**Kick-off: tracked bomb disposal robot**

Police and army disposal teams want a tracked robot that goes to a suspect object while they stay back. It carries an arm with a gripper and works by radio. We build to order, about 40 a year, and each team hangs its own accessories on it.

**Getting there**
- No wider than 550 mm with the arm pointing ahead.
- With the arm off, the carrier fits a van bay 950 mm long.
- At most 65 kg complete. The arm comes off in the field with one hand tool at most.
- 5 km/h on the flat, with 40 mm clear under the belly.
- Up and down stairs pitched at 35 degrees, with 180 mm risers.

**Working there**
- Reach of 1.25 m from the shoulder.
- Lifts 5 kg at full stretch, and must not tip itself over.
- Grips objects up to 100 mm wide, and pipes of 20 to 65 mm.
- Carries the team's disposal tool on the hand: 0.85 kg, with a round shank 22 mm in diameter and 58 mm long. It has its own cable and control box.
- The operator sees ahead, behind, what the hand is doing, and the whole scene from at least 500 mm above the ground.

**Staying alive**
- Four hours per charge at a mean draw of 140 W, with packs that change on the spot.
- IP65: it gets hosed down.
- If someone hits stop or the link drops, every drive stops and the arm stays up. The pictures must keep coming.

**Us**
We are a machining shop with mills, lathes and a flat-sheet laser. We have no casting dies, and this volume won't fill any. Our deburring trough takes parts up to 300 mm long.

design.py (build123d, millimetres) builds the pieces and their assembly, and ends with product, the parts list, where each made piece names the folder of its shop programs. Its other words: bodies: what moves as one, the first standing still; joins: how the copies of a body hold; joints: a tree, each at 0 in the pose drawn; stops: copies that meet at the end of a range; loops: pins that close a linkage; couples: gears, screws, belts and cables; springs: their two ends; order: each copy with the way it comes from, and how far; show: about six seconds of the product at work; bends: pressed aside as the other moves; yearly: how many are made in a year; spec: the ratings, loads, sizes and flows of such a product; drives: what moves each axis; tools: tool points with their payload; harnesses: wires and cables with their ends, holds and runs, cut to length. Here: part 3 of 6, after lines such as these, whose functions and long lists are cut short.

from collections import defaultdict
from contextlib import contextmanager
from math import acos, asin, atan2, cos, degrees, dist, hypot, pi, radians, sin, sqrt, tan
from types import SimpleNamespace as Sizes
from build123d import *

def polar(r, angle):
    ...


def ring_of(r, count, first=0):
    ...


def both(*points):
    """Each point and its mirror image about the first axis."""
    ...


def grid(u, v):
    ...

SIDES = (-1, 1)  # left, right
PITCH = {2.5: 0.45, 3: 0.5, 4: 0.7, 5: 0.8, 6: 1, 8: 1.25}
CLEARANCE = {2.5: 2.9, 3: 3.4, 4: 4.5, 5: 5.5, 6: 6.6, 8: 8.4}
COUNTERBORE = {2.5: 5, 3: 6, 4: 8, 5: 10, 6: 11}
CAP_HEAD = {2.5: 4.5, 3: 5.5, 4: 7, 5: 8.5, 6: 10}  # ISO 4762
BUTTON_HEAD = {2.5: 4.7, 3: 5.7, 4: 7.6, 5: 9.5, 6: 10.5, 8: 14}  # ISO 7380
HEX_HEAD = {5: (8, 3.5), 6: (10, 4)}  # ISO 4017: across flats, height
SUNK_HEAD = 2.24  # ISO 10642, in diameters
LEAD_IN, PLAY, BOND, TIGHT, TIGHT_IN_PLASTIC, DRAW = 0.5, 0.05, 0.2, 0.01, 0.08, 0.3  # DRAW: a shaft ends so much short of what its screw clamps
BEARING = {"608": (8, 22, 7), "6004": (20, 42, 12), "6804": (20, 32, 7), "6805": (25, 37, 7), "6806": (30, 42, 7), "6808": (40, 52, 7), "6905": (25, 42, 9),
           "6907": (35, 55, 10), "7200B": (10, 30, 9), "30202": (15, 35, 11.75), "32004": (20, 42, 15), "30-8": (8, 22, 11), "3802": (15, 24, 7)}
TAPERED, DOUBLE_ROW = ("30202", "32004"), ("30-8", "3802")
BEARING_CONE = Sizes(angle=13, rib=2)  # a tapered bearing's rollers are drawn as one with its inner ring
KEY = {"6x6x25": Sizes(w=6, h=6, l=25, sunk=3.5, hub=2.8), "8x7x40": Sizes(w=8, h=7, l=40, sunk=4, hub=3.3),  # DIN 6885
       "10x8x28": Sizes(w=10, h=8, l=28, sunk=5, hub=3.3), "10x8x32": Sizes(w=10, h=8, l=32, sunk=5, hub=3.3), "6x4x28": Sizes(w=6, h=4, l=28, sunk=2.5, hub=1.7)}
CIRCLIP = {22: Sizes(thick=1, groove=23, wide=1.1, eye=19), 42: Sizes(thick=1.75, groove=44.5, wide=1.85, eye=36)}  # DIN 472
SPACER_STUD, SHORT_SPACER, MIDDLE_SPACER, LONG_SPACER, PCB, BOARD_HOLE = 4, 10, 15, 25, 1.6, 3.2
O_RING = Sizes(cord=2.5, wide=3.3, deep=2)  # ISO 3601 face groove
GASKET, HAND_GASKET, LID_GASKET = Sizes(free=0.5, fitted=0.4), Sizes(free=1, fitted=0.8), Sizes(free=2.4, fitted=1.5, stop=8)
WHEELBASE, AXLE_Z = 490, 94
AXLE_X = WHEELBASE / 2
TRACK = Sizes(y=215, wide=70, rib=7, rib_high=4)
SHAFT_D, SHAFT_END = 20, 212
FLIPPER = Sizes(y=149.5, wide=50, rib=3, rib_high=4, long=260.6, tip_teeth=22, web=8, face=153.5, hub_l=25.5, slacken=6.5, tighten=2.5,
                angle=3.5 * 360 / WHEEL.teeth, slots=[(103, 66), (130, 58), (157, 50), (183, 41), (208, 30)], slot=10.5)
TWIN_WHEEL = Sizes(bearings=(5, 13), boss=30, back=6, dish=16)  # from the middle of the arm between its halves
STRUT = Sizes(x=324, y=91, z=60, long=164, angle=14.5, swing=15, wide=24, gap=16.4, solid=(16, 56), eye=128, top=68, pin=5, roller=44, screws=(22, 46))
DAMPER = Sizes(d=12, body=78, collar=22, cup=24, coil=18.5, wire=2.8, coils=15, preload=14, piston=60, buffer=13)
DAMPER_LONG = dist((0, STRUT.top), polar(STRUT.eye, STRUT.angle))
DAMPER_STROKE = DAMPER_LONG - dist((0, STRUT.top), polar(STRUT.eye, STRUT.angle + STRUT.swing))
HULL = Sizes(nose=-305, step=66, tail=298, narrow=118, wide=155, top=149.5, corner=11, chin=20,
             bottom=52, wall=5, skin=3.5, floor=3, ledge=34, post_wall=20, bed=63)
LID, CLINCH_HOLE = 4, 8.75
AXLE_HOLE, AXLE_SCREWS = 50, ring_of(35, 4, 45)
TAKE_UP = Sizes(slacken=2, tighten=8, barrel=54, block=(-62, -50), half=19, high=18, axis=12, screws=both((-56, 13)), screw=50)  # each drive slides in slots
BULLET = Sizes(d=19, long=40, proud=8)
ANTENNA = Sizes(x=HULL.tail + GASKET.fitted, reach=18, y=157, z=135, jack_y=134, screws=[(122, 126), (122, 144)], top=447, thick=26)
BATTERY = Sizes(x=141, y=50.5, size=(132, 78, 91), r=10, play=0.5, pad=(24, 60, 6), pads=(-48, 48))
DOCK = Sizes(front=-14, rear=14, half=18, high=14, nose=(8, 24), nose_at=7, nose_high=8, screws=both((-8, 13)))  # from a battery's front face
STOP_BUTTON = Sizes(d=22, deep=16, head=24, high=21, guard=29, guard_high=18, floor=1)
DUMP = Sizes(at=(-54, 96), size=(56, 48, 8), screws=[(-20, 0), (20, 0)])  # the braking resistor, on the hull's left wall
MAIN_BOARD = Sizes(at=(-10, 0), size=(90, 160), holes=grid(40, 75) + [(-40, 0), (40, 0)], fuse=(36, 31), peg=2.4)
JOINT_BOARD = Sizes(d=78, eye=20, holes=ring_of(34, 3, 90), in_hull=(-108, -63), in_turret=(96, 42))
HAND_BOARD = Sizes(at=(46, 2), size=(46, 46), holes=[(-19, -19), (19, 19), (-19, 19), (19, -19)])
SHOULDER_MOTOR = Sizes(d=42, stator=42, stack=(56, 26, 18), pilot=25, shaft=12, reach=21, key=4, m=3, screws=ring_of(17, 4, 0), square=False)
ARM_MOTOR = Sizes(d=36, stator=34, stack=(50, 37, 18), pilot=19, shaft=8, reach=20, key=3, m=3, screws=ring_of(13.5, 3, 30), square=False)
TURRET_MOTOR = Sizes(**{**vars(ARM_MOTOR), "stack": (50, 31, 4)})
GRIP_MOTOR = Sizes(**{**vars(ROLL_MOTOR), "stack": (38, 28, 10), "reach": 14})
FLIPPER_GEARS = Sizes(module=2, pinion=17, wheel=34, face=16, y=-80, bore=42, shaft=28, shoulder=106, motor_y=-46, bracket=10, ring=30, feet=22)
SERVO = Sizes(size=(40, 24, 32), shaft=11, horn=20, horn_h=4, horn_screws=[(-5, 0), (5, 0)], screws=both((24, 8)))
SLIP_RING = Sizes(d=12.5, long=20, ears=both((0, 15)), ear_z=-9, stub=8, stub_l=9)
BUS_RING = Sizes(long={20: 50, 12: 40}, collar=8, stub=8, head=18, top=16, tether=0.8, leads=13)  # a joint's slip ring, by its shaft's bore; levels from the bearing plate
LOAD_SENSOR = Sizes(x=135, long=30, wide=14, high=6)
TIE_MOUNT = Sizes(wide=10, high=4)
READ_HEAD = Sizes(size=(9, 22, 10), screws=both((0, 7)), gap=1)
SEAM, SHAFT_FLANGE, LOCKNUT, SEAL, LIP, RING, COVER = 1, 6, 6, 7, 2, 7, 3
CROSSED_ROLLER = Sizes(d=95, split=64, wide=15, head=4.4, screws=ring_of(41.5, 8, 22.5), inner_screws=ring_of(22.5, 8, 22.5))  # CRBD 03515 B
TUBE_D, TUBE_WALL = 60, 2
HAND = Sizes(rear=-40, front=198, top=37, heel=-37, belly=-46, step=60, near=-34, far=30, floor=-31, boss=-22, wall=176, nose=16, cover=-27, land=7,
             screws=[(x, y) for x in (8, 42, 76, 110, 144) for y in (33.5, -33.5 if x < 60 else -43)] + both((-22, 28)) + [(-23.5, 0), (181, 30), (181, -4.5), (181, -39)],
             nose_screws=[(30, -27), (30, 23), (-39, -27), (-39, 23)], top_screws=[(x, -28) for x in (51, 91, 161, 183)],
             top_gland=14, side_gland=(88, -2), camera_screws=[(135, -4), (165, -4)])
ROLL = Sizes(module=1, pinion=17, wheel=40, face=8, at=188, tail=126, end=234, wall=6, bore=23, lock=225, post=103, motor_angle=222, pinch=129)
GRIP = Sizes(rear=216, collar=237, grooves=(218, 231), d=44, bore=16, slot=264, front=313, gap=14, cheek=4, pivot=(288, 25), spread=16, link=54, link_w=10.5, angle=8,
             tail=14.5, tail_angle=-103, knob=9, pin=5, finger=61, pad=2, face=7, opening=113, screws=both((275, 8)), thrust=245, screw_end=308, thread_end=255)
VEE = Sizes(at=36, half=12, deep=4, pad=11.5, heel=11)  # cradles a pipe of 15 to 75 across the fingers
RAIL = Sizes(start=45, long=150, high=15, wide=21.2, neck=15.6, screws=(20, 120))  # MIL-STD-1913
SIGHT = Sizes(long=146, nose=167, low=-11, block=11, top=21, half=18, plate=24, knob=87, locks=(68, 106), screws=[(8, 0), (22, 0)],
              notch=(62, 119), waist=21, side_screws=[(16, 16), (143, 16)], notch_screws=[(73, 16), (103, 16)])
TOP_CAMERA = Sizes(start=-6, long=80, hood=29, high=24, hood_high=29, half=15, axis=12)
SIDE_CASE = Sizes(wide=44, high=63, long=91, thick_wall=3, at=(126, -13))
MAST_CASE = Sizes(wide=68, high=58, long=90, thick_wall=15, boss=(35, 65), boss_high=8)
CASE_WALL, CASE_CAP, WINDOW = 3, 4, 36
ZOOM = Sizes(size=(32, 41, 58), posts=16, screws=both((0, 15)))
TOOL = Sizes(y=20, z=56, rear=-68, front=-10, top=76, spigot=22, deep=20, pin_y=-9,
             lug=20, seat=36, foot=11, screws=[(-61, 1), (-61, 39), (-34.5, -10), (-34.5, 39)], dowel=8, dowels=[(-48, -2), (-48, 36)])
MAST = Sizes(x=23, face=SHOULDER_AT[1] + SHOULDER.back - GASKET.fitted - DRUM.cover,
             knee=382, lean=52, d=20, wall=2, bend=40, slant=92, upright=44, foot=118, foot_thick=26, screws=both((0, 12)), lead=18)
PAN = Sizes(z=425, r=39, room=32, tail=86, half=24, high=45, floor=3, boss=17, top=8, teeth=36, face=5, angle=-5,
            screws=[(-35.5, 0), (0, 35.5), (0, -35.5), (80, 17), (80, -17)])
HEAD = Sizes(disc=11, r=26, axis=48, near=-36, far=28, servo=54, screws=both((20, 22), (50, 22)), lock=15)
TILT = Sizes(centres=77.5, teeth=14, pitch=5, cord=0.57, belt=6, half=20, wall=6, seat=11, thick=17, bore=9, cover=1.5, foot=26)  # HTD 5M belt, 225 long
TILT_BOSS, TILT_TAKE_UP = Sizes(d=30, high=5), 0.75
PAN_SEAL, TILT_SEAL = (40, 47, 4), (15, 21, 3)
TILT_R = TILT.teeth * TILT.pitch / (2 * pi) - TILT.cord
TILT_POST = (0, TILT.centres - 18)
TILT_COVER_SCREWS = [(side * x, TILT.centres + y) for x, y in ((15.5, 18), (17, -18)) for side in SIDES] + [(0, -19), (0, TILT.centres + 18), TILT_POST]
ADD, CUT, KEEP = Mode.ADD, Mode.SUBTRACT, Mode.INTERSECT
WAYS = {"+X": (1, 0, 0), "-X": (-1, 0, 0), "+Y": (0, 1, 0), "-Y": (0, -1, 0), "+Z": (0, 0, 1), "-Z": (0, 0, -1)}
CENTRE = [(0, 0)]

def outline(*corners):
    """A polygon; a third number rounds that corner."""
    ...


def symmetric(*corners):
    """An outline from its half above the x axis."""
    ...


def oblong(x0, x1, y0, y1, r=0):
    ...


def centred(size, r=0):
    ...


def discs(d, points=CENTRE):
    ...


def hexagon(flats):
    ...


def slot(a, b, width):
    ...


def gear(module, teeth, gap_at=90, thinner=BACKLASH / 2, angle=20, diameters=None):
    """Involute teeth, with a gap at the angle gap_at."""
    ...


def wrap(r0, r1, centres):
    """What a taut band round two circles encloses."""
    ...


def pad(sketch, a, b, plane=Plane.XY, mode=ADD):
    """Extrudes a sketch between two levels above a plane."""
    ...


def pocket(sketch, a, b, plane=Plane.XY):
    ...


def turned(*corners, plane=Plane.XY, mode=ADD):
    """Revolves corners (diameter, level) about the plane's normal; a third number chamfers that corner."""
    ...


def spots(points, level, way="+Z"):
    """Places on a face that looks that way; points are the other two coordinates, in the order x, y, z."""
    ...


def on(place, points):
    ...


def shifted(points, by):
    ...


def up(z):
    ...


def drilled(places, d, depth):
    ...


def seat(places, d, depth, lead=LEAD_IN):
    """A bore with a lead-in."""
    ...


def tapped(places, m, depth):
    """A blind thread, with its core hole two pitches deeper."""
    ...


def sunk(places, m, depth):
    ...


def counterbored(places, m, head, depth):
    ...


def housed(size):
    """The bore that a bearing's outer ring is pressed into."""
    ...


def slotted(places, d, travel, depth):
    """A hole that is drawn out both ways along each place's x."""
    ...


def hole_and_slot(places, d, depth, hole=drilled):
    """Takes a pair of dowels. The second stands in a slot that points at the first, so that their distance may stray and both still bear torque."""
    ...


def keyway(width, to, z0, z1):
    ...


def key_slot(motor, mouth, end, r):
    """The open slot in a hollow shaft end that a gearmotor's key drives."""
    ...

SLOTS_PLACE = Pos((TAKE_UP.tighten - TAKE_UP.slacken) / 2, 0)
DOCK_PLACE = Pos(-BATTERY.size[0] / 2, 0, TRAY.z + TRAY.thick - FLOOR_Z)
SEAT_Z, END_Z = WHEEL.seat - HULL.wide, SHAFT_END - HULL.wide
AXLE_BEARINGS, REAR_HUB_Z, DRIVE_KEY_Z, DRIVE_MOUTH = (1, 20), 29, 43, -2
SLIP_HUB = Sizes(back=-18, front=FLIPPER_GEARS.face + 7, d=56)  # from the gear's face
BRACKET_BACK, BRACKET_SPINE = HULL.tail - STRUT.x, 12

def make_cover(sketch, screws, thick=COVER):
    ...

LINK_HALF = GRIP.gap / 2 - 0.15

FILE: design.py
def make_finger_pad():
    half = GRIP.gap / 2 + GRIP.cheek
    with BuildPart() as p:
        pad(oblong(0, VEE.pad, -half, half, 1), 0, GRIP.pad)
    return p.part


def pad_places():
    """On a finger's face: heel, both flanks of the vee, and tip."""
    slope = degrees(atan2(VEE.deep, VEE.half))
    flanks = [Pos(VEE.at, 0) * Rot(0, 0, turn) * Pos(-VEE.half, 0) * Rot(0, slope, 0) for turn in (0, 180)]
    return [Pos(VEE.heel, 0), *flanks, Pos(GRIP.finger - VEE.pad, 0)]


def make_grip_screw():
    """M8, which locks itself; the head takes the gearmotor's shaft, and a lock nut clamps the double-row bearing against it"""
    mouth, floor = ROLL.end + 0.3, ROLL.end - ROLL.wall + GRIP_MOTOR.reach + 0.3
    with BuildPart() as p:
        turned((0, floor), (GRIP_MOTOR.shaft, floor), (GRIP_MOTOR.shaft, mouth, 0.3), (12, mouth, LEAD_IN), (12, GRIP.thrust), (8, GRIP.thrust),
               (8, GRIP.screw_end, 1), (0, GRIP.screw_end))
        key_slot(GRIP_MOTOR, mouth, floor - 1.5, 6)
    return p.part


NUT_HALF = 10


def nut_x(angle):
    return GRIP.pivot[0] + polar(GRIP.tail, GRIP.tail_angle + angle)[0]


def make_grip_nut():
    with BuildPart() as p:
        pad(oblong(-NUT_HALF, NUT_HALF, -14, 14, 1), -LINK_HALF, LINK_HALF)
        for side in SIDES:
            pocket(slot((0, side * 10), (0, side * 20), GRIP.knob), -LINK_HALF, LINK_HALF)
        drilled(spots(CENTRE, NUT_HALF, "+X"), 8, 2 * NUT_HALF)
    return p.part


SIGHT_SIDE_SCREWS = spots(SIGHT.side_screws, -SIGHT.plate, "-Z") + spots(SIGHT.notch_screws, -SIGHT.waist, "-Z")


def make_sight_mount():
    """Slides onto the rail; x forward from its rear end, y up from the rail's top."""
    neck = RAIL.neck / 2 + 0.1
    with BuildPart() as p:
        pad(oblong(0, SIGHT.long, SIGHT.low, SIGHT.block), -SIGHT.half, SIGHT.half)
        pad(outline((0, SIGHT.block), (SIGHT.long + 5, SIGHT.block), (SIGHT.nose, SIGHT.top - 2), (SIGHT.nose, SIGHT.top), (0, SIGHT.top)), -SIGHT.plate, SIGHT.plate)
        pocket(symmetric((0, neck + 6), (-6, neck), (SIGHT.low, neck)), 0, SIGHT.long, Plane.YZ)
        pocket(oblong(34, SIGHT.long - 8, -7, 7, 6.5), 0, 4 - SIGHT.top, Plane.XZ)
        drilled(spots([(x, -3) for x in (SIGHT.knob, *SIGHT.locks)], -SIGHT.half, "-Z"), 5, SIGHT.half - 8)
        for side in SIDES:
            pocket(oblong(*SIGHT.notch, SIGHT.block, SIGHT.top), side * SIGHT.waist, side * SIGHT.plate)
        tapped(SIGHT_SIDE_SCREWS, 3, 7)
        counterbored(spots(SIGHT.screws, 0, "-Y"), 3, 10, SIGHT.top)
    return p.part


def make_top_camera_case():
    c = TOP_CAMERA
    front = c.start + c.long
    with BuildPart() as p:
        pad(oblong(0, c.high, -c.half, c.half, 2), c.start, front - c.hood, Plane.YZ)
        pad(oblong(0, c.hood_high, -c.half, c.half, 2), front - c.hood, front, Plane.YZ)
        seat(spots([(c.axis, 0)], front, "+X"), BULLET.d, BULLET.long + 4)
        drilled(spots([(c.axis, 0)], c.start, "-X"), 6.8, c.long / 2)
        tapped(spots([(c.axis, 0)], c.start, "-X"), 8, 6)
        tapped(spots(SIGHT.screws, 0, "-Y"), 3, 6)
    return p.part


def case_outline(case):
    return oblong(-case.wide / 2, case.wide / 2, -case.high / 2, case.high / 2, 5)


def case_screws(case):
    return grid(case.wide / 2 - 4.5, case.high / 2 - 4.5)


def lens_at(case):
    return [((CASE_WALL - case.thick_wall) / 2, 0)]


def camera_tub(case):
    """Open at z = 0, with its window at the far end; the wall toward +x carries it."""
    pad(case_outline(case), 0, case.long)
    pocket(oblong(CASE_WALL - case.wide / 2, case.wide / 2 - case.thick_wall, CASE_WALL - case.high / 2, case.high / 2 - CASE_WALL, 13), 0, case.long - 5)
    seat(spots(lens_at(case), case.long), WINDOW + BOND, 3)
    drilled(spots(lens_at(case), case.long), WINDOW - 4, 5)
    tapped(spots(case_screws(case), 0, "-Z"), 3, 7)


def make_side_camera_case():
    with BuildPart() as p:
        camera_tub(SIDE_CASE)
        drilled(spots([(SIDE_CASE.at[1] - y, x - SIDE_CASE.at[0]) for x, y in HAND.camera_screws], SIDE_CASE.wide / 2, "+X"), 3, SIDE_CASE.thick_wall)
    return p.part


TRUNNION_Z, TRUNNION_DEEP, TRUNNION_LOCK = (MAST_CASE.long - CASE_CAP) / 2, 13.5, 5


def make_mast_camera_case():
    with BuildPart() as p:
        camera_tub(MAST_CASE)
        pad(Pos(-MAST_CASE.boss_high, 0) * case_outline(MAST_CASE) - case_outline(MAST_CASE), *MAST_CASE.boss)
        seat(spots([(0, TRUNNION_Z)], MAST_CASE.wide / 2 - 3.5, "+X"), BEARING["3802"][0], TRUNNION_DEEP - 3.5)
        drilled(spots([(0, TRUNNION_Z)], MAST_CASE.wide / 2, "+X"), TILT_BOSS.d + 2, 3.5)
        drilled(spots([(0, TRUNNION_Z)], MAST_CASE.wide / 2, "+X"), TILT.bore, MAST_CASE.thick_wall)
        key = spots([(MAST_CASE.wide / 2 - TRUNNION_DEEP + TRUNNION_LOCK, TRUNNION_Z)], -MAST_CASE.high / 2, "-Y")
        drilled(key, 4, MAST_CASE.high / 2)
        drilled(key, CLEARANCE[4], 12)
    return p.part


def make_case_cap(case):
    with BuildPart() as p:
        add(make_cover(case_outline(case), case_screws(case) + shifted(ZOOM.screws, lens_at(case)[0]), CASE_CAP))
        if case is SIDE_CASE:
            drilled(spots(lens_at(case), CASE_CAP), 8, CASE_CAP)
    return p.part


def make_side_camera_cap():
    return make_case_cap(SIDE_CASE)


def make_mast_camera_cap():
    return make_case_cap(MAST_CASE)


def make_tool_block():
    """Two dowels keep the tool's aim and take its recoil; four screws hold it down."""
    with BuildPart() as p:
        pad(outline((TOOL.rear, -18), (TOOL.front, -18), (TOOL.front, 34), (TOOL.front - 20, 52, 6), (TOOL.rear, 50, 4)), TOOL.seat, TOOL.top)
        seat(spots([(TOOL.y, TOOL.z)], TOOL.front, "+X"), TOOL.spigot, TOOL.front - TOOL.rear)
        tapped(spots([(TOOL.pin_y, TOOL.z)], TOOL.rear, "-X"), 6, 12)
        drilled(spots([(TOOL.front - TOOL.deep / 2, TOOL.y), (TOOL.rear + TOOL.deep / 2, TOOL.y)], TOOL.top), 5, 12)
        counterbored(spots(TOOL.screws, TOOL.top), 6, TOOL.top - TOOL.seat - TOOL.foot, TOOL.top - TOOL.seat)
        hole_and_slot(spots(TOOL.dowels, TOOL.seat, "-Z"), TOOL.dowel, SHAFT_FLANGE + 1, hole=seat)
    return p.part


# ================================================================ camera mast
def make_mast_foot():
    """x up the mast's slanted leg, z out of the shoulder's cover."""
    top, axis = MAST.foot - MAST.slant + 20, [(0, MAST.foot_thick / 2)]
    with BuildPart() as p:
        pad(symmetric((top, 14, 2), (22, 20, 6), (-12, 20, 8)), 0, MAST.foot_thick)
        seat(spots(axis, top, "+X"), MAST.d + BOND, 20)
        drilled(spots(axis, top, "+X"), 15, top - 10)
        drilled(spots([(MAST.lead, 0)], 0, "-Z"), 12.5, MAST.foot_thick / 2)
        counterbored(spots(MAST.screws, MAST.foot_thick), 6, 2, MAST.foot_thick)
    return p.part


def make_mast():
    """The knee is at the origin."""
    x, z = polar(-MAST.slant, MAST.lean)
    with BuildPart() as p:
        with BuildLine(Plane.XZ):
            FilletPolyline((0, MAST.upright), (0, 0), (x, z), radius=MAST.bend)
        with BuildSketch(Plane.XY.offset(MAST.upright)):
            Circle(MAST.d / 2)
            Circle(MAST.d / 2 - MAST.wall, mode=CUT)
        sweep()
    return p.part


PAN_GEAR_Z = PAN.floor + SERVO.size[2] + SERVO.horn_h
PAN_BEARINGS = (PAN.high, PAN.high + 9)
HEAD_Z = PAN.high + PAN.top + SEAM


def keyhole(r, tail, half, corner):
    with BuildSketch() as s:
        Circle(r)
        add(outline((0, -half), (tail, -half, corner), (tail, half, corner), (0, half)))
        fillet([v for v in s.vertices() if 0 < v.X < r and abs(abs(v.Y) - half) < 0.01], 8.5)
    return s.sketch


def make_pan_base():
    with BuildPart() as p:
        pad(keyhole(PAN.r, PAN.tail, PAN.half, 5), 0, PAN.high)
        pad(discs(34), -PAN.boss, 0)
        pocket(keyhole(PAN.room, PAN.tail - 11, PAN.half - 3, 6.5), PAN.floor, PAN.high)
        seat(spots(CENTRE, -PAN.boss, "-Z"), MAST.d + BOND, MAST.knee + MAST.upright - PAN.z + PAN.boss)
        drilled(spots(CENTRE, PAN.floor), MAST.d - 2 * MAST.wall, PAN.floor)
        tapped(spots(SLIP_RING.ears, PAN.floor), 3, 6)
        sunk(spots(shifted(SERVO.screws, (PAN.teeth, 0)), 0, "-Z"), 3, PAN.floor)
        tapped(spots(PAN.screws, PAN.high), 3, 7)
    return p.part


def make_pan_top():
    _, d, wide = BEARING["6804"]
    top = PAN_BEARINGS[1] + wide - PAN.high
    with BuildPart() as p:
        pad(keyhole(PAN.r, PAN.tail, PAN.half, 5), 0, PAN.top)
        pad(discs(40), PAN.top, top)
        seat(spots(CENTRE, 0, "-Z") + spots(CENTRE, top), housed("6804"), wide)
        pocket(discs(d - 3), 0, top)
        sunk(spots(PAN.screws, PAN.top), 3, PAN.top)
    return p.part


def make_pan_spindle():
    d = BEARING["6804"][0]
    top, lock = HEAD_Z + HEAD.lock + 5 - PAN_GEAR_Z, HEAD_Z + HEAD.lock - PAN_GEAR_Z
    with BuildPart() as p:
        pad(gear(1, PAN.teeth, gap_at=-PAN.angle), 0, PAN.face)
        turned((0, PAN.face), (d + 3, PAN.face), (d + 3, PAN.high - PAN_GEAR_Z), (d, PAN.high - PAN_GEAR_Z), (d, top, LEAD_IN), (0, top))
        seat(spots(CENTRE, 0, "-Z"), SLIP_RING.stub + BOND, top)
        drilled(spots(CENTRE, top), 13, top - SLIP_RING.stub_l)
        drilled(spots([(0, lock)], d / 2, "+X"), 4.2, 1)
    return p.part


def make_pan_pinion():
    with BuildPart() as p:
        pad(gear(1, PAN.teeth, gap_at=180 / PAN.teeth), 0, PAN.face)
        sunk(spots(SERVO.horn_screws, PAN.face), 3, PAN.face)
    return p.part

def make_pan_head():
    """The turning disc, and the housing of the tilt servo."""
    ring = PAN_BEARINGS[1] + BEARING["6804"][2] - HEAD_Z
    with BuildPart() as p:
        pad(discs(2 * PAN.r), 0, HEAD.disc)
        pad(outline((-HEAD.r, HEAD.disc), (HEAD.r, HEAD.disc), (HEAD.r, HEAD.axis + HEAD.r, HEAD.r - 1), (-HEAD.r, HEAD.axis + HEAD.r, HEAD.r - 1)), -HEAD.near, -HEAD.far, Plane.XZ)
        pocket(oblong(-18, 18, HEAD.lock + 6, HEAD.servo + 15, 9), -HEAD.near, 4 - HEAD.far, Plane.XZ)
        turned((42, 0), (42, ring + 1), (23, ring + 1), (23, ring), (0, ring), (0, 0), mode=CUT)
        seat(spots(CENTRE, 0, "-Z"), *PAN_SEAL[1:])
        pocket(discs(BEARING["6804"][0]), 0, HEAD.lock + 10)
        drilled(spots([(0, HEAD.lock)], HEAD.r, "+X"), 4, HEAD.r)
        tapped(spots([(x, z) for z, x in HEAD.screws], HEAD.near, "-Y"), 3, 7)
    return p.part


def tilt_arm_outline():
    top, low = TILT.centres + 23, HEAD.disc + 1 - HEAD.servo
    return outline((TILT.foot, low, 3), (TILT.foot, 2, 4), (TILT.half, 12, 9), (TILT.half, top, 4), (-TILT.half, top, 4), (-TILT.half, 12, 9), (-TILT.foot, 2, 4), (-TILT.foot, low, 3))


TILT_ARM_SCREWS = [(x, z - HEAD.servo) for z, x in HEAD.screws]
TILT_SERVO_SCREWS = [(y, -x) for x, y in SERVO.screws]


def make_tilt_arm():
    """y up from the servo's shaft, z away from the head; the servo slides in slots to tension the belt."""
    (_, d, wide), axis = BEARING["3802"], [(0, TILT.centres)]
    servo = [place * Rot(0, 0, 90) for place in spots(TILT_SERVO_SCREWS, TILT.thick)]
    with BuildPart() as p:
        pad(tilt_arm_outline(), 0, TILT.thick)
        pad(discs(TILT_BOSS.d, axis), -TILT_BOSS.high, 0)
        pocket(slot((0, 0), *axis, 28), TILT.wall, TILT.thick)
        pad(discs(6, [TILT_POST]), TILT.wall, TILT.thick)
        pocket(slot((0, 0), (0, 5), SERVO.horn + 3), 0, TILT.wall)
        seat(spots(axis, TILT.wall), housed("3802"), wide)
        seat(spots(axis, -TILT_BOSS.high, "-Z"), TILT_SEAL[1], TILT_BOSS.high)
        counterbored(spots(TILT_ARM_SCREWS, TILT.thick), 3, TILT.thick - TILT.seat, TILT.thick)
        slotted(servo, CLEARANCE[3], TILT_TAKE_UP, TILT.thick)
        slotted(servo, COUNTERBORE[4], TILT_TAKE_UP, TILT.thick - TILT.seat)
        tapped(spots(TILT_COVER_SCREWS, TILT.thick), 3, 6)
    return p.part


def make_tilt_cover():
    return make_cover(tilt_arm_outline(), TILT_COVER_SCREWS, TILT.cover)


def htd_pulley(z0, z1):
    pad(discs(2 * TILT_R), z0, z1)
    for k in range(TILT.teeth):
        angle = 360 * k / TILT.teeth
        pocket(slot(polar(TILT_R - 0.6, angle), polar(TILT_R + 2, angle), 3.1), z0, z1)


def make_tilt_pulley():
    with BuildPart() as p:
        htd_pulley(SERVO.horn_h, TILT.wall + TILT.belt + 1)
        drilled(spots(SERVO.horn_screws, TILT.thick), CLEARANCE[3], TILT.thick)
    return p.part


TRUNNION_END = HEAD.near + MAST_CASE.wide / 2 - TRUNNION_DEEP


def make_tilt_trunnion():
    d, _, wide = BEARING["3802"]
    tight, step = d + TIGHT, TILT.wall - wide
    with BuildPart() as p:
        htd_pulley(TILT.wall, TILT.wall + TILT.belt + 1)
        turned((0, TRUNNION_END), (d - 0.03, TRUNNION_END, LEAD_IN), (d - 0.03, step - 1), (tight, step), (tight, TILT.wall), (0, TILT.wall))
        seat(spots(CENTRE, TILT.wall + TILT.belt + 1), TILT.bore, 40, lead=2)
        drilled(spots([(0, TRUNNION_END + TRUNNION_LOCK)], -d / 2, "-Y"), 4.2, 1)
    return p.part


# ================================================================ bare boards
def make_board(sketch, holes):
    with BuildPart() as p:
        pad(sketch, 0, PCB)
        drilled(spots(holes, PCB), BOARD_HOLE, PCB)
    return p.part


def make_main_board():
    return make_board(centred(MAIN_BOARD.size) - discs(MAIN_BOARD.peg, both(MAIN_BOARD.fuse)), MAIN_BOARD.holes)


def make_joint_board():
    return make_board(discs(JOINT_BOARD.d) - discs(JOINT_BOARD.eye), JOINT_BOARD.holes)


def make_hand_board():
    return make_board(centred(HAND_BOARD.size), HAND_BOARD.holes)


# ================================================================ bought parts
def make_round(*corners):
    with BuildPart() as p:
        turned(*corners)
    return p.part


def make_ring(bore, d, wide):
    return make_round((bore, 0), (d, 0), (d, wide), (bore, wide))


def make_hex_screw(m, long):
    with BuildPart() as p:
        turned((0, -long), (m, -long, m / 9), (m, 0), (0, 0))
        pad(hexagon(HEX_HEAD[m][0]), 0, HEX_HEAD[m][1])
    return p.part


def make_screw(kind, m, long):
    cone = (SUNK_HEAD - 1) * m / 2
    if kind == "Cap":
        head, key = [(m, 0), (CAP_HEAD[m], 0), (CAP_HEAD[m], m, m / 10)], 0.8
    elif kind == "Button":
        head, key = [(m, 0), (BUTTON_HEAD[m], 0), (BUTTON_HEAD[m], m / 10), (0.8 * BUTTON_HEAD[m], m / 3), (0.9 * m, 0.55 * m)], 0.6
    else:
        head, key = [(m, -cone), (SUNK_HEAD * m, 0)] if kind == "Sunk" else [(m, 0)], 0.5
    with BuildPart() as p:
        turned((0, -long), (m, -long, m / 9), *head, (0, head[-1][1]))
        pocket(hexagon(key * m), head[-1][1] - 0.4 * m, head[-1][1])
    return p.part


def make_pin(d, long):
    return make_round((0, 0), (d, 0, d / 10), (d, long, d / 10), (0, long))


def make_lock_nut():
    with BuildPart() as p:
        pad(hexagon(13), 0, 6.8)
        pad(discs(12), 6.8, 9.2)
        pocket(discs(8), 0, 9.2)
    return p.part


def make_jack_nut():
    with BuildPart() as p:
        pad(hexagon(HEX_HEAD[6][0]) - discs(6), 0, 5.2)
    return p.part


def make_circlip(bore):
    clip = CIRCLIP[bore]
    with BuildPart() as p:
        pad(discs(clip.groove) - discs(clip.eye), -clip.thick, 0)
        pocket(symmetric((bore, 0.3 * bore), (0, 1)), -clip.thick, 0)
    return p.part


def make_spacer(m, long, stud):
    with BuildPart() as p:
        pad(hexagon(1.6 * m + 0.2), 0, long)
        pad(discs(m), -stud, 0)
        drilled(spots(CENTRE, long), m, 2 * m)
    return p.part


def race_d(size):
    bore, d, _ = BEARING[size]
    return bore + 0.32 * (d - bore)


def race_line(size, inset=0, gap=0):
    """Where the rings meet, as (diameter, level). A tapered bearing's cone is widest at its foot, so that the cup seats on it."""
    d, wide = race_d(size) + gap, BEARING[size][2]
    if size not in TAPERED:
        return [(d, inset), (d, wide - inset)]
    rib = wide - BEARING_CONE.rib
    return [(d + 2 * (rib - inset) * tan(radians(BEARING_CONE.angle)), inset), (d, rib), (d, wide - inset)]


def make_inner_ring(size):
    bore, _, wide = BEARING[size]
    return make_round((bore, 0), *race_line(size), (bore, wide))


def make_outer_ring(size):
    (bore, d, wide), (foot, *race) = BEARING[size], race_line(size, 0.3, 0.1)
    rim = d - 0.22 * (d - bore)
    return make_round(foot, (rim, 0.3), (rim, 0), (d, 0), (d, wide), (rim, wide), (rim, wide - 0.3), *reversed(race))


def make_crossed_roller_ring(bore, d, screws):
    with BuildPart() as p:
        add(make_ring(bore, d, CROSSED_ROLLER.wide))
        counterbored(spots(screws, 0, "-Z"), 4, CROSSED_ROLLER.head, CROSSED_ROLLER.wide)
    return p.part


def make_seal(bore, d):
    return make_round((bore, 1), (bore + 2, 1), (bore + 2, SEAL - 2), (d - 3, SEAL - 2), (d - 3, 0), (d, 0), (d, SEAL), (bore + 1, SEAL), (bore, 3))


def make_thin_seal(bore, d, wide):
    return make_round((bore, 0), (d, 0), (d, wide), (d - 2, wide), (d - 2, 1.5), (bore, 1))


def make_o_ring(ring):
    with BuildPart() as p:
        with BuildSketch(Plane.YZ):
            add(discs(O_RING.cord, [(ring.size[1] / 2, 0)]))
        sweep(path=centred(ring.size, ring.r).wire())
    return p.part


def make_key(size):
    """Along z, with its underside at x = 0."""
    key = KEY[size]
    with BuildPart() as p:
        pad(slot((0, (key.w - key.l) / 2), (0, (key.l - key.w) / 2), key.w), 0, key.h, Plane.YZ)
    return p.part


LEAD_LUG = Sizes(back=34, long=10, out=2.6)


def make_gearmotor(motor):
    """Its mounting face is at z = 0; gearhead, motor, brake and sensor follow along +z."""
    step, brake, long = motor.stack[0], sum(motor.stack[:2]), sum(motor.stack)
    with BuildPart() as p:
        turned((0, 6), (motor.shaft + 3.1, 6), (motor.shaft + 3.1, 3), (motor.shaft + 0.1, 3), (motor.shaft + 0.1, -2),
               (motor.pilot - PLAY, -2, 0.3), (motor.pilot - PLAY, 0), (motor.d, 0), (motor.d, step),
               (motor.d - 4, step), (motor.d - 4, step + 2), (motor.stator, step + 2), (motor.stator, brake), (motor.d - 4, brake),
               (motor.d - 4, long, 1), (0, long))
        if motor.square:
            pad(centred((motor.d - 2, motor.d - 2), 4) - discs(motor.pilot), 0, 12)
            pocket(discs(motor.d + 1) - centred((motor.d - 2, motor.d - 2)), 0, 12)
        if motor in (ARM_MOTOR, TURRET_MOTOR, SHOULDER_MOTOR):
            pad(oblong(-motor.d / 2 - 4.5, 0, -3, 3), long - LEAD_LUG.back, long - LEAD_LUG.back + LEAD_LUG.long)
        drilled(spots(motor.screws, 0, "-Z"), motor.m, 2.4 * motor.m)
    return p.part


def make_gearmotor_shaft(motor):
    d = motor.shaft - 0.025  # f7
    with BuildPart() as p:
        turned((0, -motor.reach), (d, -motor.reach, LEAD_IN), (d, 3), (motor.shaft + 3, 3), (motor.shaft + 3, 6), (0, 6))
        pad(slot((0, 1 + motor.key / 2 - motor.reach), (0, -5 - motor.key / 2), motor.key), 0, (motor.shaft + 0.8 * motor.key) / 2, Plane.YZ)
    return p.part


SLIP_HUB_LOCK, SLIP_HUB_WALL = spots([(0, FLIPPER_GEARS.face + 3.5)], SLIP_HUB.d / 2, "+Y")[0], (SLIP_HUB.d - FLIPPER_GEARS.shaft) / 2


def make_slip_hub():
    g, hub, key = FLIPPER_GEARS, SLIP_HUB, KEY["8x7x40"]
    with BuildPart() as p:
        turned((g.shaft + PLAY, hub.back), (g.bore - 0.1, hub.back), (g.bore - 0.1, g.face), (hub.d, g.face), (hub.d, hub.front), (g.shaft + PLAY, hub.front))
        keyway(key.w, g.shaft / 2 + key.hub, hub.back, hub.front)
        drilled([SLIP_HUB_LOCK], 4, 18)
    return p.part


def make_slip_hub_nut():
    bore = FLIPPER_GEARS.bore - 0.1
    return make_round((bore, 0), (56, 0), (56, -4), (50, -4), (55, -6), (50, -8), (55, -10), (48, -10), (48, -16, 1), (bore, -16))


def make_read_head():
    with BuildPart() as p:
        pad(centred(READ_HEAD.size, 1), 0, READ_HEAD.size[2])
        sunk(spots(READ_HEAD.screws, READ_HEAD.size[2]), 3, READ_HEAD.size[2])
    return p.part


def make_servo():
    long, wide, high = SERVO.size
    with BuildPart() as p:
        pad(oblong(-SERVO.shaft, long - SERVO.shaft, -wide / 2, wide / 2, 2), -high, 0)
        drilled(spots(CENTRE, 0), 8.1, 5)
        drilled(spots(SERVO.screws, 0) + spots(SERVO.screws, -high, "-Z"), 3, 7)
    return p.part


def make_servo_horn():
    with BuildPart() as p:
        turned((0, -5), (8, -5), (8, 0.3), (SERVO.horn, 0.3), (SERVO.horn, SERVO.horn_h), (0, SERVO.horn_h))
        drilled(spots(SERVO.horn_screws, SERVO.horn_h), 3, SERVO.horn_h - 0.3)
    return p.part


def make_slip_ring(flanged):
    s = SLIP_RING
    with BuildPart() as p:
        pad(discs(s.d), -s.long, 0)
        if flanged:
            pad(slot(*s.ears, 9) - discs(CLEARANCE[3], s.ears), s.ear_z, s.ear_z + 2)
        drilled(spots(CENTRE, 0), s.stub + 0.1, 10)
    return p.part


def make_bus_ring(joint):
    """The barrel, which turns with a joint's shaft, in whose bore it is bonded."""
    ring, tail = BUS_RING, LOCKNUT + 1
    end = tail - ring.long[joint.bore]
    return make_round((0, end), (joint.bore - PLAY, end, LEAD_IN), (joint.bore - PLAY, tail), (joint.bore + 4, tail), (joint.bore + 4, ring.collar),
                      (ring.stub + 0.1, ring.collar), (ring.stub + 0.1, -10), (0, -10))


def make_bus_ring_head(joint):
    """Runs in the barrel's own bearings; its leaf tether only keeps it from turning."""
    ring, post = BUS_RING, (joint.tether, 0)
    with BuildPart() as p:
        turned((0, -10), (ring.stub, -10), (ring.stub, ring.collar + 0.3), (ring.head, ring.collar + 0.3), (ring.head, ring.top, LEAD_IN), (0, ring.top))
        pad(slot((0, 0), post, 7) - discs(CLEARANCE[3], [post]), SHORT_SPACER, SHORT_SPACER + ring.tether)
    return p.part


def make_load_sensor():
    """Is bonded to the bore of the upper arm's tube; x along it."""
    s, r = LOAD_SENSOR, TUBE_D / 2 - TUBE_WALL - PLAY
    with BuildPart() as p:
        pad(discs(2 * r) & oblong(r - s.high, r + 1, -s.wide / 2, s.wide / 2), 0, s.long, Plane.YZ)
    return p.part


def make_braking_resistor():
    with BuildPart() as p:
        pad(centred(DUMP.size, 2), 0, DUMP.size[2])
        drilled(spots(DUMP.screws, DUMP.size[2]), 4, DUMP.size[2])
    return p.part


def make_zoom_camera():
    """A ring of lamps stands round its lens."""
    with BuildPart() as p:
        pad(centred(ZOOM.size, 4), ZOOM.posts, ZOOM.posts + ZOOM.size[2])
        pad(discs(31), ZOOM.posts, ZOOM.posts + ZOOM.size[2] + 9)
        pad(discs(22) + discs(3, ring_of(13.3, 8)), ZOOM.posts, ZOOM.posts + ZOOM.size[2] + 11)
        pad(discs(6, ZOOM.screws), 0, ZOOM.posts)
        drilled(spots(ZOOM.screws, 0, "-Z"), 3, 8)
    return p.part


def make_unit(unit):
    """A finned box on a flange."""
    x, y, high = unit.size
    with BuildPart() as p:
        pad(centred((x, y), 3), 0, 2)
        pad(centred((x, y - 20), 3), 2, high)
        for k in range(-(x // 20), x // 20 + 1):
            pocket(oblong(8 * k - 2, 8 * k + 2, -y / 2, y / 2), high - 2, high)
        drilled(spots(unit.holes, 2), CLEARANCE[3], 2)
    return p.part


def make_battery():
    """Has a pull strap over a finger well on top, and its contacts in a notch below."""
    high, dock = BATTERY.size[2], Plane(DOCK_PLACE)
    with BuildPart() as p:
        pad(centred(BATTERY.size, BATTERY.r), 0, high)
        chamfer(p.edges().group_by(Axis.Z)[0], 2)
        pocket(centred((64, 58), 8), high - 12, high)
        pad(centred((20, 58)), high - 2, high)
        pocket(oblong(0, DOCK.rear + 1, -DOCK.half - 1, DOCK.half + 1), -high, DOCK.high + BATTERY.play, dock)
        pocket(Pos(DOCK.nose_at, 0) * centred([size + BOND for size in DOCK.nose], 2), 0, DOCK.high + DOCK.nose_high + BATTERY.play, dock)
    return p.part


def make_battery_dock():
    d = DOCK
    with BuildPart() as p:
        pad(oblong(d.front, d.rear, -d.half, d.half, 2), 0, d.high)
        pad(Pos(d.nose_at, 0) * centred(d.nose, 2), d.high, d.high + d.nose_high)
        chamfer(p.edges().group_by(Axis.Z)[-1], 1.5)
        counterbored(spots(d.screws, d.high), 3, d.high - 6, d.high)
    return p.part


def make_stop_button():
    b = STOP_BUTTON
    return make_round((0, -b.deep), (b.d - 2, -b.deep), (b.d - 2, -8), (b.d, -8), (b.d, b.floor), (b.head + 1, b.floor), (b.head + 1, 5, 1), (16, 5), (16, 11),
                      (b.head, 11), (b.head, b.high, 2), (0, b.high))


def make_stop_guard():
    """Keeps rubble and the arm's load off the button; two notches let fingers twist it free."""
    b = STOP_BUTTON
    with BuildPart() as p:
        turned((b.d + 0.3, 0), (b.guard, 0), (b.guard, b.guard_high, LEAD_IN), (b.head + 2, b.guard_high), (b.head + 2, b.floor), (b.d + 0.3, b.floor))
        pocket(centred((2 * b.guard, 14)), b.guard_high / 2, b.guard_high)
    return p.part


def make_port_cover():
    return make_round((0, -5), (20, -5), (20, 0), (30, 0), (30, 1.5, 1), (0, 1.5))


def make_bump_stop():
    """Is slit, and clips over the damper's rod"""
    with BuildPart() as p:
        pad(discs(11) - discs(4), 0, DAMPER.buffer)
        pocket(oblong(0, 6, -1.6, 1.6), 0, DAMPER.buffer)
    return p.part


def make_gland(m, bore, thread, high):
    with BuildPart() as p:
        turned((0, -thread), (m, -thread), (m, 3), (m + 3, 3), (m + 3, high, 1.5), (0, high))
        pad(hexagon(m + 3), 0, 2.5)
        pocket(discs(bore), -thread, high)
    return p.part


def make_main_switch():
    with BuildPart() as p:
        turned((0, -18), (19, -18), (19, -8), (20, -8), (20, 0), (24, 0), (24, 5, 1), (19, 5), (19, 12, 1), (0, 12))
        pad(slot((-8, 0), (8, 0), 5), 12, 20)
    return p.part


def make_gps_antenna():
    with BuildPart() as p:
        pad(centred((52, 42), 4), 0, 11)
        chamfer(p.edges().group_by(Axis.Z)[-1], 2)
        pad(discs(12), -7, 0)
    return p.part


def make_antenna_base():
    """x out from the hull's tail, y toward the hull's middle."""
    reach, half = ANTENNA.reach, ANTENNA.thick / 2
    with BuildPart() as p:
        pad(outline((0, 4), (reach - 12, 4), (reach - 12, -12, 10), (reach + 12, -12, 10), (reach + 12, 12, 8), (14, 29), (5, 29), (5, 41), (0, 41)), -half, half)
        pad(discs(8.5, [(ANTENNA.y - ANTENNA.jack_y, 0)]), -HULL.wall - 2, 0, Plane.YZ)
        drilled(spots([(reach, 0)], half), 10, 2 * half)
        drilled(spots([(ANTENNA.y - y, z - ANTENNA.z) for y, z in ANTENNA.screws], 5, "+X"), CLEARANCE[4], 5)
    return p.part


def make_antenna():
    top = ANTENNA.top - ANTENNA.z - ANTENNA.thick / 2
    return make_round((0, -12), (10, -12), (10, 0), (19, 0), (19, 26, 1), (14, 26), (14, 48), (19, 48, 1), (19, 72, 2), (14, 72), (14, 135), (11, 222), (7.5, 228), (7, top, 2), (0, top))


def make_damper():
    """z from its upper eye."""
    d = DAMPER
    with BuildPart() as p:
        pad(discs(10), -3.5, 3.5, Plane.YZ)
        turned((0, 3), (6, 3), (6, 14), (d.d, 14, 1), (d.d, d.body, 1), (4.1, d.body), (4.1, d.piston + 4), (9.1, d.piston + 4), (9.1, d.piston - DAMPER_STROKE), (0, d.piston - DAMPER_STROKE))
        pocket(discs(STRUT.pin + 0.1), -4, 4, Plane.YZ)
    return p.part


def make_damper_rod():
    d, cup = DAMPER, DAMPER_LONG - DAMPER.cup
    with BuildPart() as p:
        turned((0, d.piston), (9, d.piston), (9, d.piston + 4), (4, d.piston + 4), (4, cup), (d.coil - 0.4, cup), (d.coil - 0.4, cup + 3), (6, cup + 7), (6, DAMPER_LONG - 3), (0, DAMPER_LONG - 3))
        pad(discs(10, [(0, DAMPER_LONG)]), -8, 8, Plane.YZ)
        pocket(discs(STRUT.pin + 0.1, [(0, DAMPER_LONG)]), -8, 8, Plane.YZ)
    return p.part


SPRING_FITTED = DAMPER_LONG - DAMPER.cup - DAMPER.collar


def make_strut_spring():
    return make_ring(DAMPER.coil - 2 * DAMPER.wire, DAMPER.coil, SPRING_FITTED)


def make_rail():
    """x along it, y up from its top."""
    neck, half = RAIL.neck / 2, RAIL.wide / 2
    with BuildPart() as p:
        pad(symmetric((0, neck), (-2.7, half), (-3.2, half), (-6, neck), (-RAIL.high, neck)), 0, RAIL.long, Plane.YZ)
        for x in range(5, RAIL.long, 10):
            pocket(oblong(x - 2.6, x + 2.6, -2.6, 0), -half, half)
        counterbored(spots([(x, 0) for x in RAIL.screws], 0, "+Y"), 4, 9, RAIL.high)
    return p.part


def make_tilt_belt():
    """Drawn without its teeth"""
    with BuildPart() as p:
        pad(wrap(TILT_R + 1.7, TILT_R + 1.7, TILT.centres) - wrap(TILT_R, TILT_R, TILT.centres), 0, TILT.belt)
    return p.part


def make_clinch_nut():
    """Closed at its far end, so that no water passes the lid."""
    knurl = CLINCH_HOLE + 0.08
    return make_round((6, -2.2), (knurl, -2.2), (knurl, 0), (11.1, 0), (11.1, 4.8), (7.8, 4.8), (7.8, 12.7), (0, 12.7), (0, 10), (6, 10))


def make_bullet_camera():
    """A ring of lamps stands round its lens."""
    d = BULLET.d - 0.1
    with BuildPart() as p:
        turned((0, -BULLET.long), (d, -BULLET.long, 1), (d, 0, LEAD_IN), (16, 0), (16, -1.5), (0, -1.5))
        pad(discs(8) + discs(2.5, ring_of(6, 6)), -1.5, -0.5)
    return p.part


def make_tie_mount():
    with BuildPart() as p:
        pad(centred((TIE_MOUNT.wide, TIE_MOUNT.wide), 1), 0, 1.2)
        pad(centred((7, 5)), 1.2, TIE_MOUNT.high)
        pocket(centred((3.2, 5)), 1.2, TIE_MOUNT.high - 1.2)
    return p.part


def make_grommet():
    bore = ARM_BUNDLE - 0.2
    return make_round((bore, -3), (JOINT_BOARD.eye, -3, LEAD_IN), (JOINT_BOARD.eye, 0), (JOINT_BOARD.eye + 3, 0), (JOINT_BOARD.eye + 3, 3, 1), (bore, 3))


def make_window():
    return make_round((0, 0), (WINDOW, 0), (WINDOW, 2), (0, 2))


def make_deck_socket():
    return make_round((0, -8), (16, -8), (16, 0), (20, 0), (20, 3), (15, 3), (15, 10), (12, 10), (12, 2), (0, 2))


def make_deck_plug():
    return make_round((0, -7), (12, -7, LEAD_IN), (12, 0), (16, 0, 1), (16, 14, 1), (13, 14), (13, 26), (9, 40), (0, 40))


def make_blanking_plug():
    return make_round((0, -6), (12, -6), (12, 0), (18, 0), (18, 3), (16, 3), (16, 17, 1.5), (0, 17))


def make_vent_plug():
    return make_round((0, -6), (12, -6), (12, 0), (25, 0), (25, 6, 1.5), (0, 6))


def make_knob_screw():
    return make_round((0, -57), (6, -57, LEAD_IN), (6, 0), (17, 0), (17, 50, 1), (11, 50), (11, 58), (26, 60), (26, 72, 2), (0, 72))


def make_thumb_screw():
    return make_round((0, -12), (6, -12, LEAD_IN), (6, 0), (18, 0, LEAD_IN), (18, 6, 1), (0, 6))


def make_rail_knob():
    return make_round((0, 0), (5, 0, LEAD_IN), (5, 8), (20, 8, 1), (20, 18, 1.5), (12, 18), (12, 16), (0, 16))


TOOL_SHANK = TOOL.front - TOOL.rear - DRAW


def make_tool_tube():
    """Its shank passes through the block, and the tail screws onto its stud."""
    return make_round((0, -TOOL_SHANK - 14), (16, -TOOL_SHANK - 14, 1), (16, -TOOL_SHANK), (TOOL.spigot - PLAY, -TOOL_SHANK, 1), (TOOL.spigot - PLAY, 0), (25, 0),
                      (25, 238), (27, 238), (27, 242), (25, 242), (25, 246), (28, 246, 1), (28, 280, 1), (0, 280))


def make_tool_tail():
    return make_round((0, 16), (16, 16), (16, 0), (25, 0), (25, 3), (23.5, 3), (23.5, 138), (28, 138), (28, 146), (33, 146, 1),
                      (33, 174), (22, 186), (0, 186))


def make_handle_rod():
    return make_round((0, -10), (6, -10), (6, 0), (10, 0), (10, 78), (6, 78), (6, 87), (0, 87))


def make_ball_knob():
    with BuildPart() as p:
        Sphere(10)
        pocket(discs(20), -10, -8)
        pocket(discs(6), -8, 3)
    return p.part


def make_slip_ring_rotor():
    return make_round((0, -10), (SLIP_RING.stub, -10), (SLIP_RING.stub, SLIP_RING.stub_l, LEAD_IN), (0, SLIP_RING.stub_l))


# ================================================================ placing: each copy with its body and its step of the order
PLACES, BODIES, SCREWS, MOUNTS, RINGS = defaultdict(list), defaultdict(list, frame=[]), {}, {}, {}
JOINS, JOINTS, COUPLES, LOOPS, STOPS, SPRINGS, BENDS, DRIVES, HARNESSES, ORDER = [], [], [], [], [], [], [], [], [], []
OPEN_STEPS = [ORDER]
WORLD = Location()
NORMS = {"Cap": "ISO4762", "Button": "ISO7380", "Sunk": "ISO10642", "Set": "ISO4026", "Hex": "ISO4017"}


def point(frame, *xyz):
    return [round(v, 4) for v in (frame * Pos(*xyz)).position]


def heading(frame, *xyz):
    return [round(v, 6) for v in (frame * Pos(*xyz)).position - frame.position]


def newest(piece):
    return f"{piece}-{len(PLACES[piece])}"


def way_in(frame, moves):
    """Moves lead from the place outward; a bare number is a move along the frame's z."""
    path = [heading(frame, *(move if isinstance(move, tuple) else (0, 0, move))) for move in moves]
    return {"path": path} if len(path) > 1 else {"from": [v / hypot(*path[0]) for v in path[0]], "travel": round(hypot(*path[0]))}


def put_together(copies, frame, *moves, **words):
    names = []
    for piece, body, place in copies:
        PLACES[piece].append(place)
        names.append(newest(piece))
        BODIES[body].append(names[-1])
    OPEN_STEPS[-1].append({"put": names, **(way_in(frame, moves) if moves else {}), **words})
    return names


def put(piece, body, place, *moves, **words):
    return put_together([(piece, body, place)], place, *moves, **words)[0]


def put_unit(fixed, moving, bodies, place, *moves, turn=0):
    return put_together([(fixed, bodies[0], place), (moving, bodies[1], place * Rot(0, 0, turn))], place, *moves)


def thread(male, d, pitch, z0, z1, points=CENTRE):
    return [{"male": male, "d": d, "pitch": pitch, "from": [x, y, z0], "to": [x, y, z1]} for x, y in points]


def put_screws(kind, m, long, body, places, *onward, sealing=False):
    # Screws and shaft nuts go in with medium threadlocker, which also seals them and is listed as no join
    piece = "Sealing " * sealing + f"{kind.lower() if sealing else kind} screw M{m}x{long}"
    SCREWS[piece] = {"bought": f"{NORMS[kind]} M{m}x{long}", "material": "stainless steel 304", "finish": "stainless steel"}
    if sealing:
        SCREWS[piece].update(bought=f"self-sealing {kind.lower()} head screw M{m}x{long} with an O-ring under its head",
                             threads=thread(True, m, PITCH[m], -m if kind == "Sunk" else 0, -long))
    put_together([(piece, body, place) for place in places], places[0], long + (30 if kind == "Set" else 10), *onward)


def put_bearing(size, bodies, place, *moves, within=None, around=None):
    # Shaft seats are k5 and pins m6, both drawn at their nominal size
    outer, inner = put_unit(f"Bearing {size} outer", f"Bearing {size} inner", bodies, place, *moves)
    JOINS.extend([ring, newest(piece), "press"] for ring, piece in ((outer, within), (inner, around)) if piece)


def put_gasket(piece, body, face, way=30, gasket=GASKET):
    """Drawn as thick as it is cut, in the middle of its gap."""
    put(piece, body, face * up((gasket.fitted - gasket.free) / 2), way)


def join(a, b, how):
    JOINS.append([newest(a), newest(b), how])


@contextmanager
def bench(name, frame, *moves, **words):
    """What is put meanwhile is built aside, and then goes in as one."""
    OPEN_STEPS.append([])
    yield
    ORDER.append({"group": name, "steps": OPEN_STEPS.pop()})
    OPEN_STEPS[-1].append({"put": ["@" + name], **way_in(frame, moves), **words})


def axis_of(name, parent, body, frame, kind="hinge", **words):
    JOINTS.append({"name": name, "type": kind, "on": parent, "moves": body, "at": point(frame, 0, 0, 0), "axis": heading(frame, 0, 0, 1), **words})


def couple(follows, leads, follower, driver, **words):
    COUPLES.append({"follows": follows, "drive": leads, "between": [follower, driver], **words})


def pin_loop(a, b, frame, **words):
    LOOPS.append({"between": [a, b], "at": point(frame, 0, 0, 0), "axis": heading(frame, 0, 0, 1), **words})


def drive(joint, motor, rated, peak, speed, brake=False):
    DRIVES.append({"joint": joint, "by": motor, "rated": rated, "peak": peak, "speed": speed, "brake": brake})


def at(frame, places):
    return [frame * place for place in places]


def framed(origin, x, z):
    return Location(Plane(origin, x_dir=WAYS[x], z_dir=WAYS[z]))


def axle(x, side, z=AXLE_Z):
    """z runs outward from the robot's middle."""
    return framed((x, 0, z), "+X", "+Y" if side > 0 else "-Y")


def put_board(piece, holes, body, frame, spacer=SHORT_SPACER, grommet=False):
    put_together([(f"Spacer M3x{spacer}", body, place) for place in on(frame, holes)], frame, 60)
    put(piece, body, frame * up(spacer), 100)
    put_screws("Button", 3, 6, body, on(frame * up(spacer + PCB), holes))
    if grommet:
        put("Grommet", body, frame * up(spacer + PCB), 60)
        join("Grommet", piece, "press")


FLIP = Rot(180, 0, 0)
HANDS = dict(zip(SIDES, ("left", "right")))


# ---------------------------------------------------------------- carrier
def fit_strut(side):
    name, pivot = f"{HANDS[side]} strut", framed((STRUT.x, side * STRUT.y, STRUT.z), "+X", "-Y")
    arm, top = pivot * Rot(0, 0, STRUT.angle), pivot * Pos(0, STRUT.top, 0)
    eye, tip = arm * Pos(STRUT.eye, 0, 0), arm * Pos(STRUT.long, 0, 0)
    damper = Location(Plane(top.position, x_dir=WAYS["-Y"], z_dir=eye.position - top.position))
    tube, rod, roller = f"{name} damper", f"{name} rod", f"{name} roller"

    def pin(place, long, body, piece):
        put(f"Pin 5x{long}", body, place * up(-long / 2), -side * 40)
        join(f"Pin 5x{long}", piece, "press")

    put("Strut bracket", "frame", pivot, (40, 0, 0))
    put_screws("Cap", 5, 20, "frame", at(pivot, spots([(y, 0) for y in STRUT.screws], BRACKET_BACK + BRACKET_SPINE, "+X")))
    put("Strut", name, arm, (40, 0, 0))
    pin(arm, STRUT.wide, name, "Strut")
    put("Tail roller", roller, tip, (50, 0, 0))
    pin(tip, STRUT.wide, name, "Strut")
    with bench(tube, WORLD, 80):
        parts = put_unit("Damper", "Damper rod", (tube, rod), damper, 50)
        buffer = put("Bump stop", rod, damper * up(DAMPER_LONG - DAMPER.cup - DAMPER.buffer), (-20, 0, 0))
        spring = put("Strut spring", tube, damper * up(DAMPER.collar), -120)
        put("Damper collar", tube, damper * up(DAMPER.collar - 4), -40)
    pin(top, 16, "frame", "Strut bracket")
    pin(eye, STRUT.wide, name, "Strut")
    axis_of(name, "frame", name, pivot, range=[0, STRUT.swing])
    axis_of(roller, name, roller, tip)
    axis_of(tube, "frame", tube, top, range=[0, STRUT.swing])
    axis_of(rod, tube, rod, damper, "slide", range=[-DAMPER_STROKE, 0])
    pin_loop(rod, name, eye)
    STOPS.extend({"joint": name, "at": angle, "between": parts[::-1]} for angle in (0, STRUT.swing))
    BENDS.append([buffer, parts[0]])
    SPRINGS.append({"copy": spring, "from": [tube, point(damper, 0, 0, DAMPER.collar)], "to": [rod, point(damper, 0, 0, DAMPER.collar + SPRING_FITTED)]})


def fit_end_screw(body, frame, z):
    put("Washer 8x24", body, frame * up(z), 30)
    put_screws("Button", 8, 16, body, [frame * up(z + 2)])


def fit_track_drive(side):
    name, wall, t = f"{HANDS[side]} track", axle(AXLE_X, side) * up(HULL.wide), TAKE_UP
    motor = put_unit("Track gearmotor", "Track gearmotor shaft", ("frame", name), wall * up(-HULL.wall) * FLIP, 26, (0, side * 100, 0))
    put("Drive O-ring", "frame", wall * SLOTS_PLACE * up(-O_RING.deep / 2), 40)
    with bench(f"{HANDS[side]} axle", wall, 40):
        put("Axle housing", "frame", wall, 40)
        put_bearing("6905", ("frame", name), wall * up(AXLE_BEARINGS[0]), -30, within="Axle housing")
        put("Drive shaft", name, wall, -70)
        join("Bearing 6905 inner", "Drive shaft", "press")
        put("Axle spacer", name, wall, 60)
        put_bearing("6905", ("frame", name), wall * up(AXLE_BEARINGS[1]), 50, within="Axle housing", around="Drive shaft")
        put("Key 6x6x25", name, wall * Pos(SHAFT_D / 2 - KEY["6x6x25"].sunk, 0, DRIVE_KEY_Z), (5, 0, 0), 40)
        put("Seal 30x42", "frame", wall * up(31), 40)
        join("Seal 30x42", "Axle housing", "press")
    put_screws("Hex", 5, 20, "frame", on(wall * up(6), AXLE_SCREWS), sealing=True)
    with bench(f"{HANDS[side]} tensioner", wall, 40):
        put("Tension block", "frame", wall, 30)
        put("Jack nut", "frame", wall * spots([(0, t.axis)], t.block[0], "-X")[0], 20)
        put_screws("Hex", 6, t.screw, "frame", at(wall, spots([(0, t.axis)], -t.barrel / 2 - t.screw, "-X")))
    put_screws("Cap", 5, 25, "frame", on(wall * up(t.high), t.screws), sealing=True)
    put("Rear hub", name, wall, 50)
    fit_end_screw(name, wall, END_Z)
    axis_of(name, "frame", name, axle(AXLE_X, -1) * up(-side * TRACK.y))
    drive(name, motor, 19, 40, 1080, brake=True)


def fit_twin_wheel(piece, bodies, place):
    """Each half runs on two bearings, whose inner rings a bolt clamps to the arm between the halves."""
    (body, carrier), (inner, outer), end = bodies, TWIN_WHEEL.bearings, TWIN_WHEEL.bearings[1] + BEARING["608"][2]
    names = []
    for which, half in (("outer", place), ("inner", place * FLIP)):
        turning = (f"{body} {which}", carrier)
        put("Shim 8x14x1", carrier, half * up(inner - 1), 30)
        with bench(turning[0], half, 30):
            names.append(put(piece, turning[0], half, 30))
            put_bearing("608", turning, half * up(inner), -20, within=piece)
            put("Shim 8x14x1", carrier, half * up(outer - 1), 30)
            put_bearing("608", turning, half * up(outer), 20, within=piece)
    put_screws("Button", 8, 50, carrier, [place * up(end)])
    put("Lock nut M8", carrier, place * FLIP * up(end), 20)
    return dict(zip((f"{body} outer", f"{body} inner"), names))


def fit_encoder(ring, bodies, place, head, *moves):
    put(ring, bodies[1], place, *moves)
    put("Read head", bodies[0], head, 70)
    put_screws("Sunk", 3, 16, bodies[0], on(head * up(READ_HEAD.size[2]), READ_HEAD.screws))

def flipper_place(side):
    """x along the flipper, z outward from the robot's middle."""
    return axle(-AXLE_X, side) * Rot(0, 0, 180 + side * FLIPPER.angle)
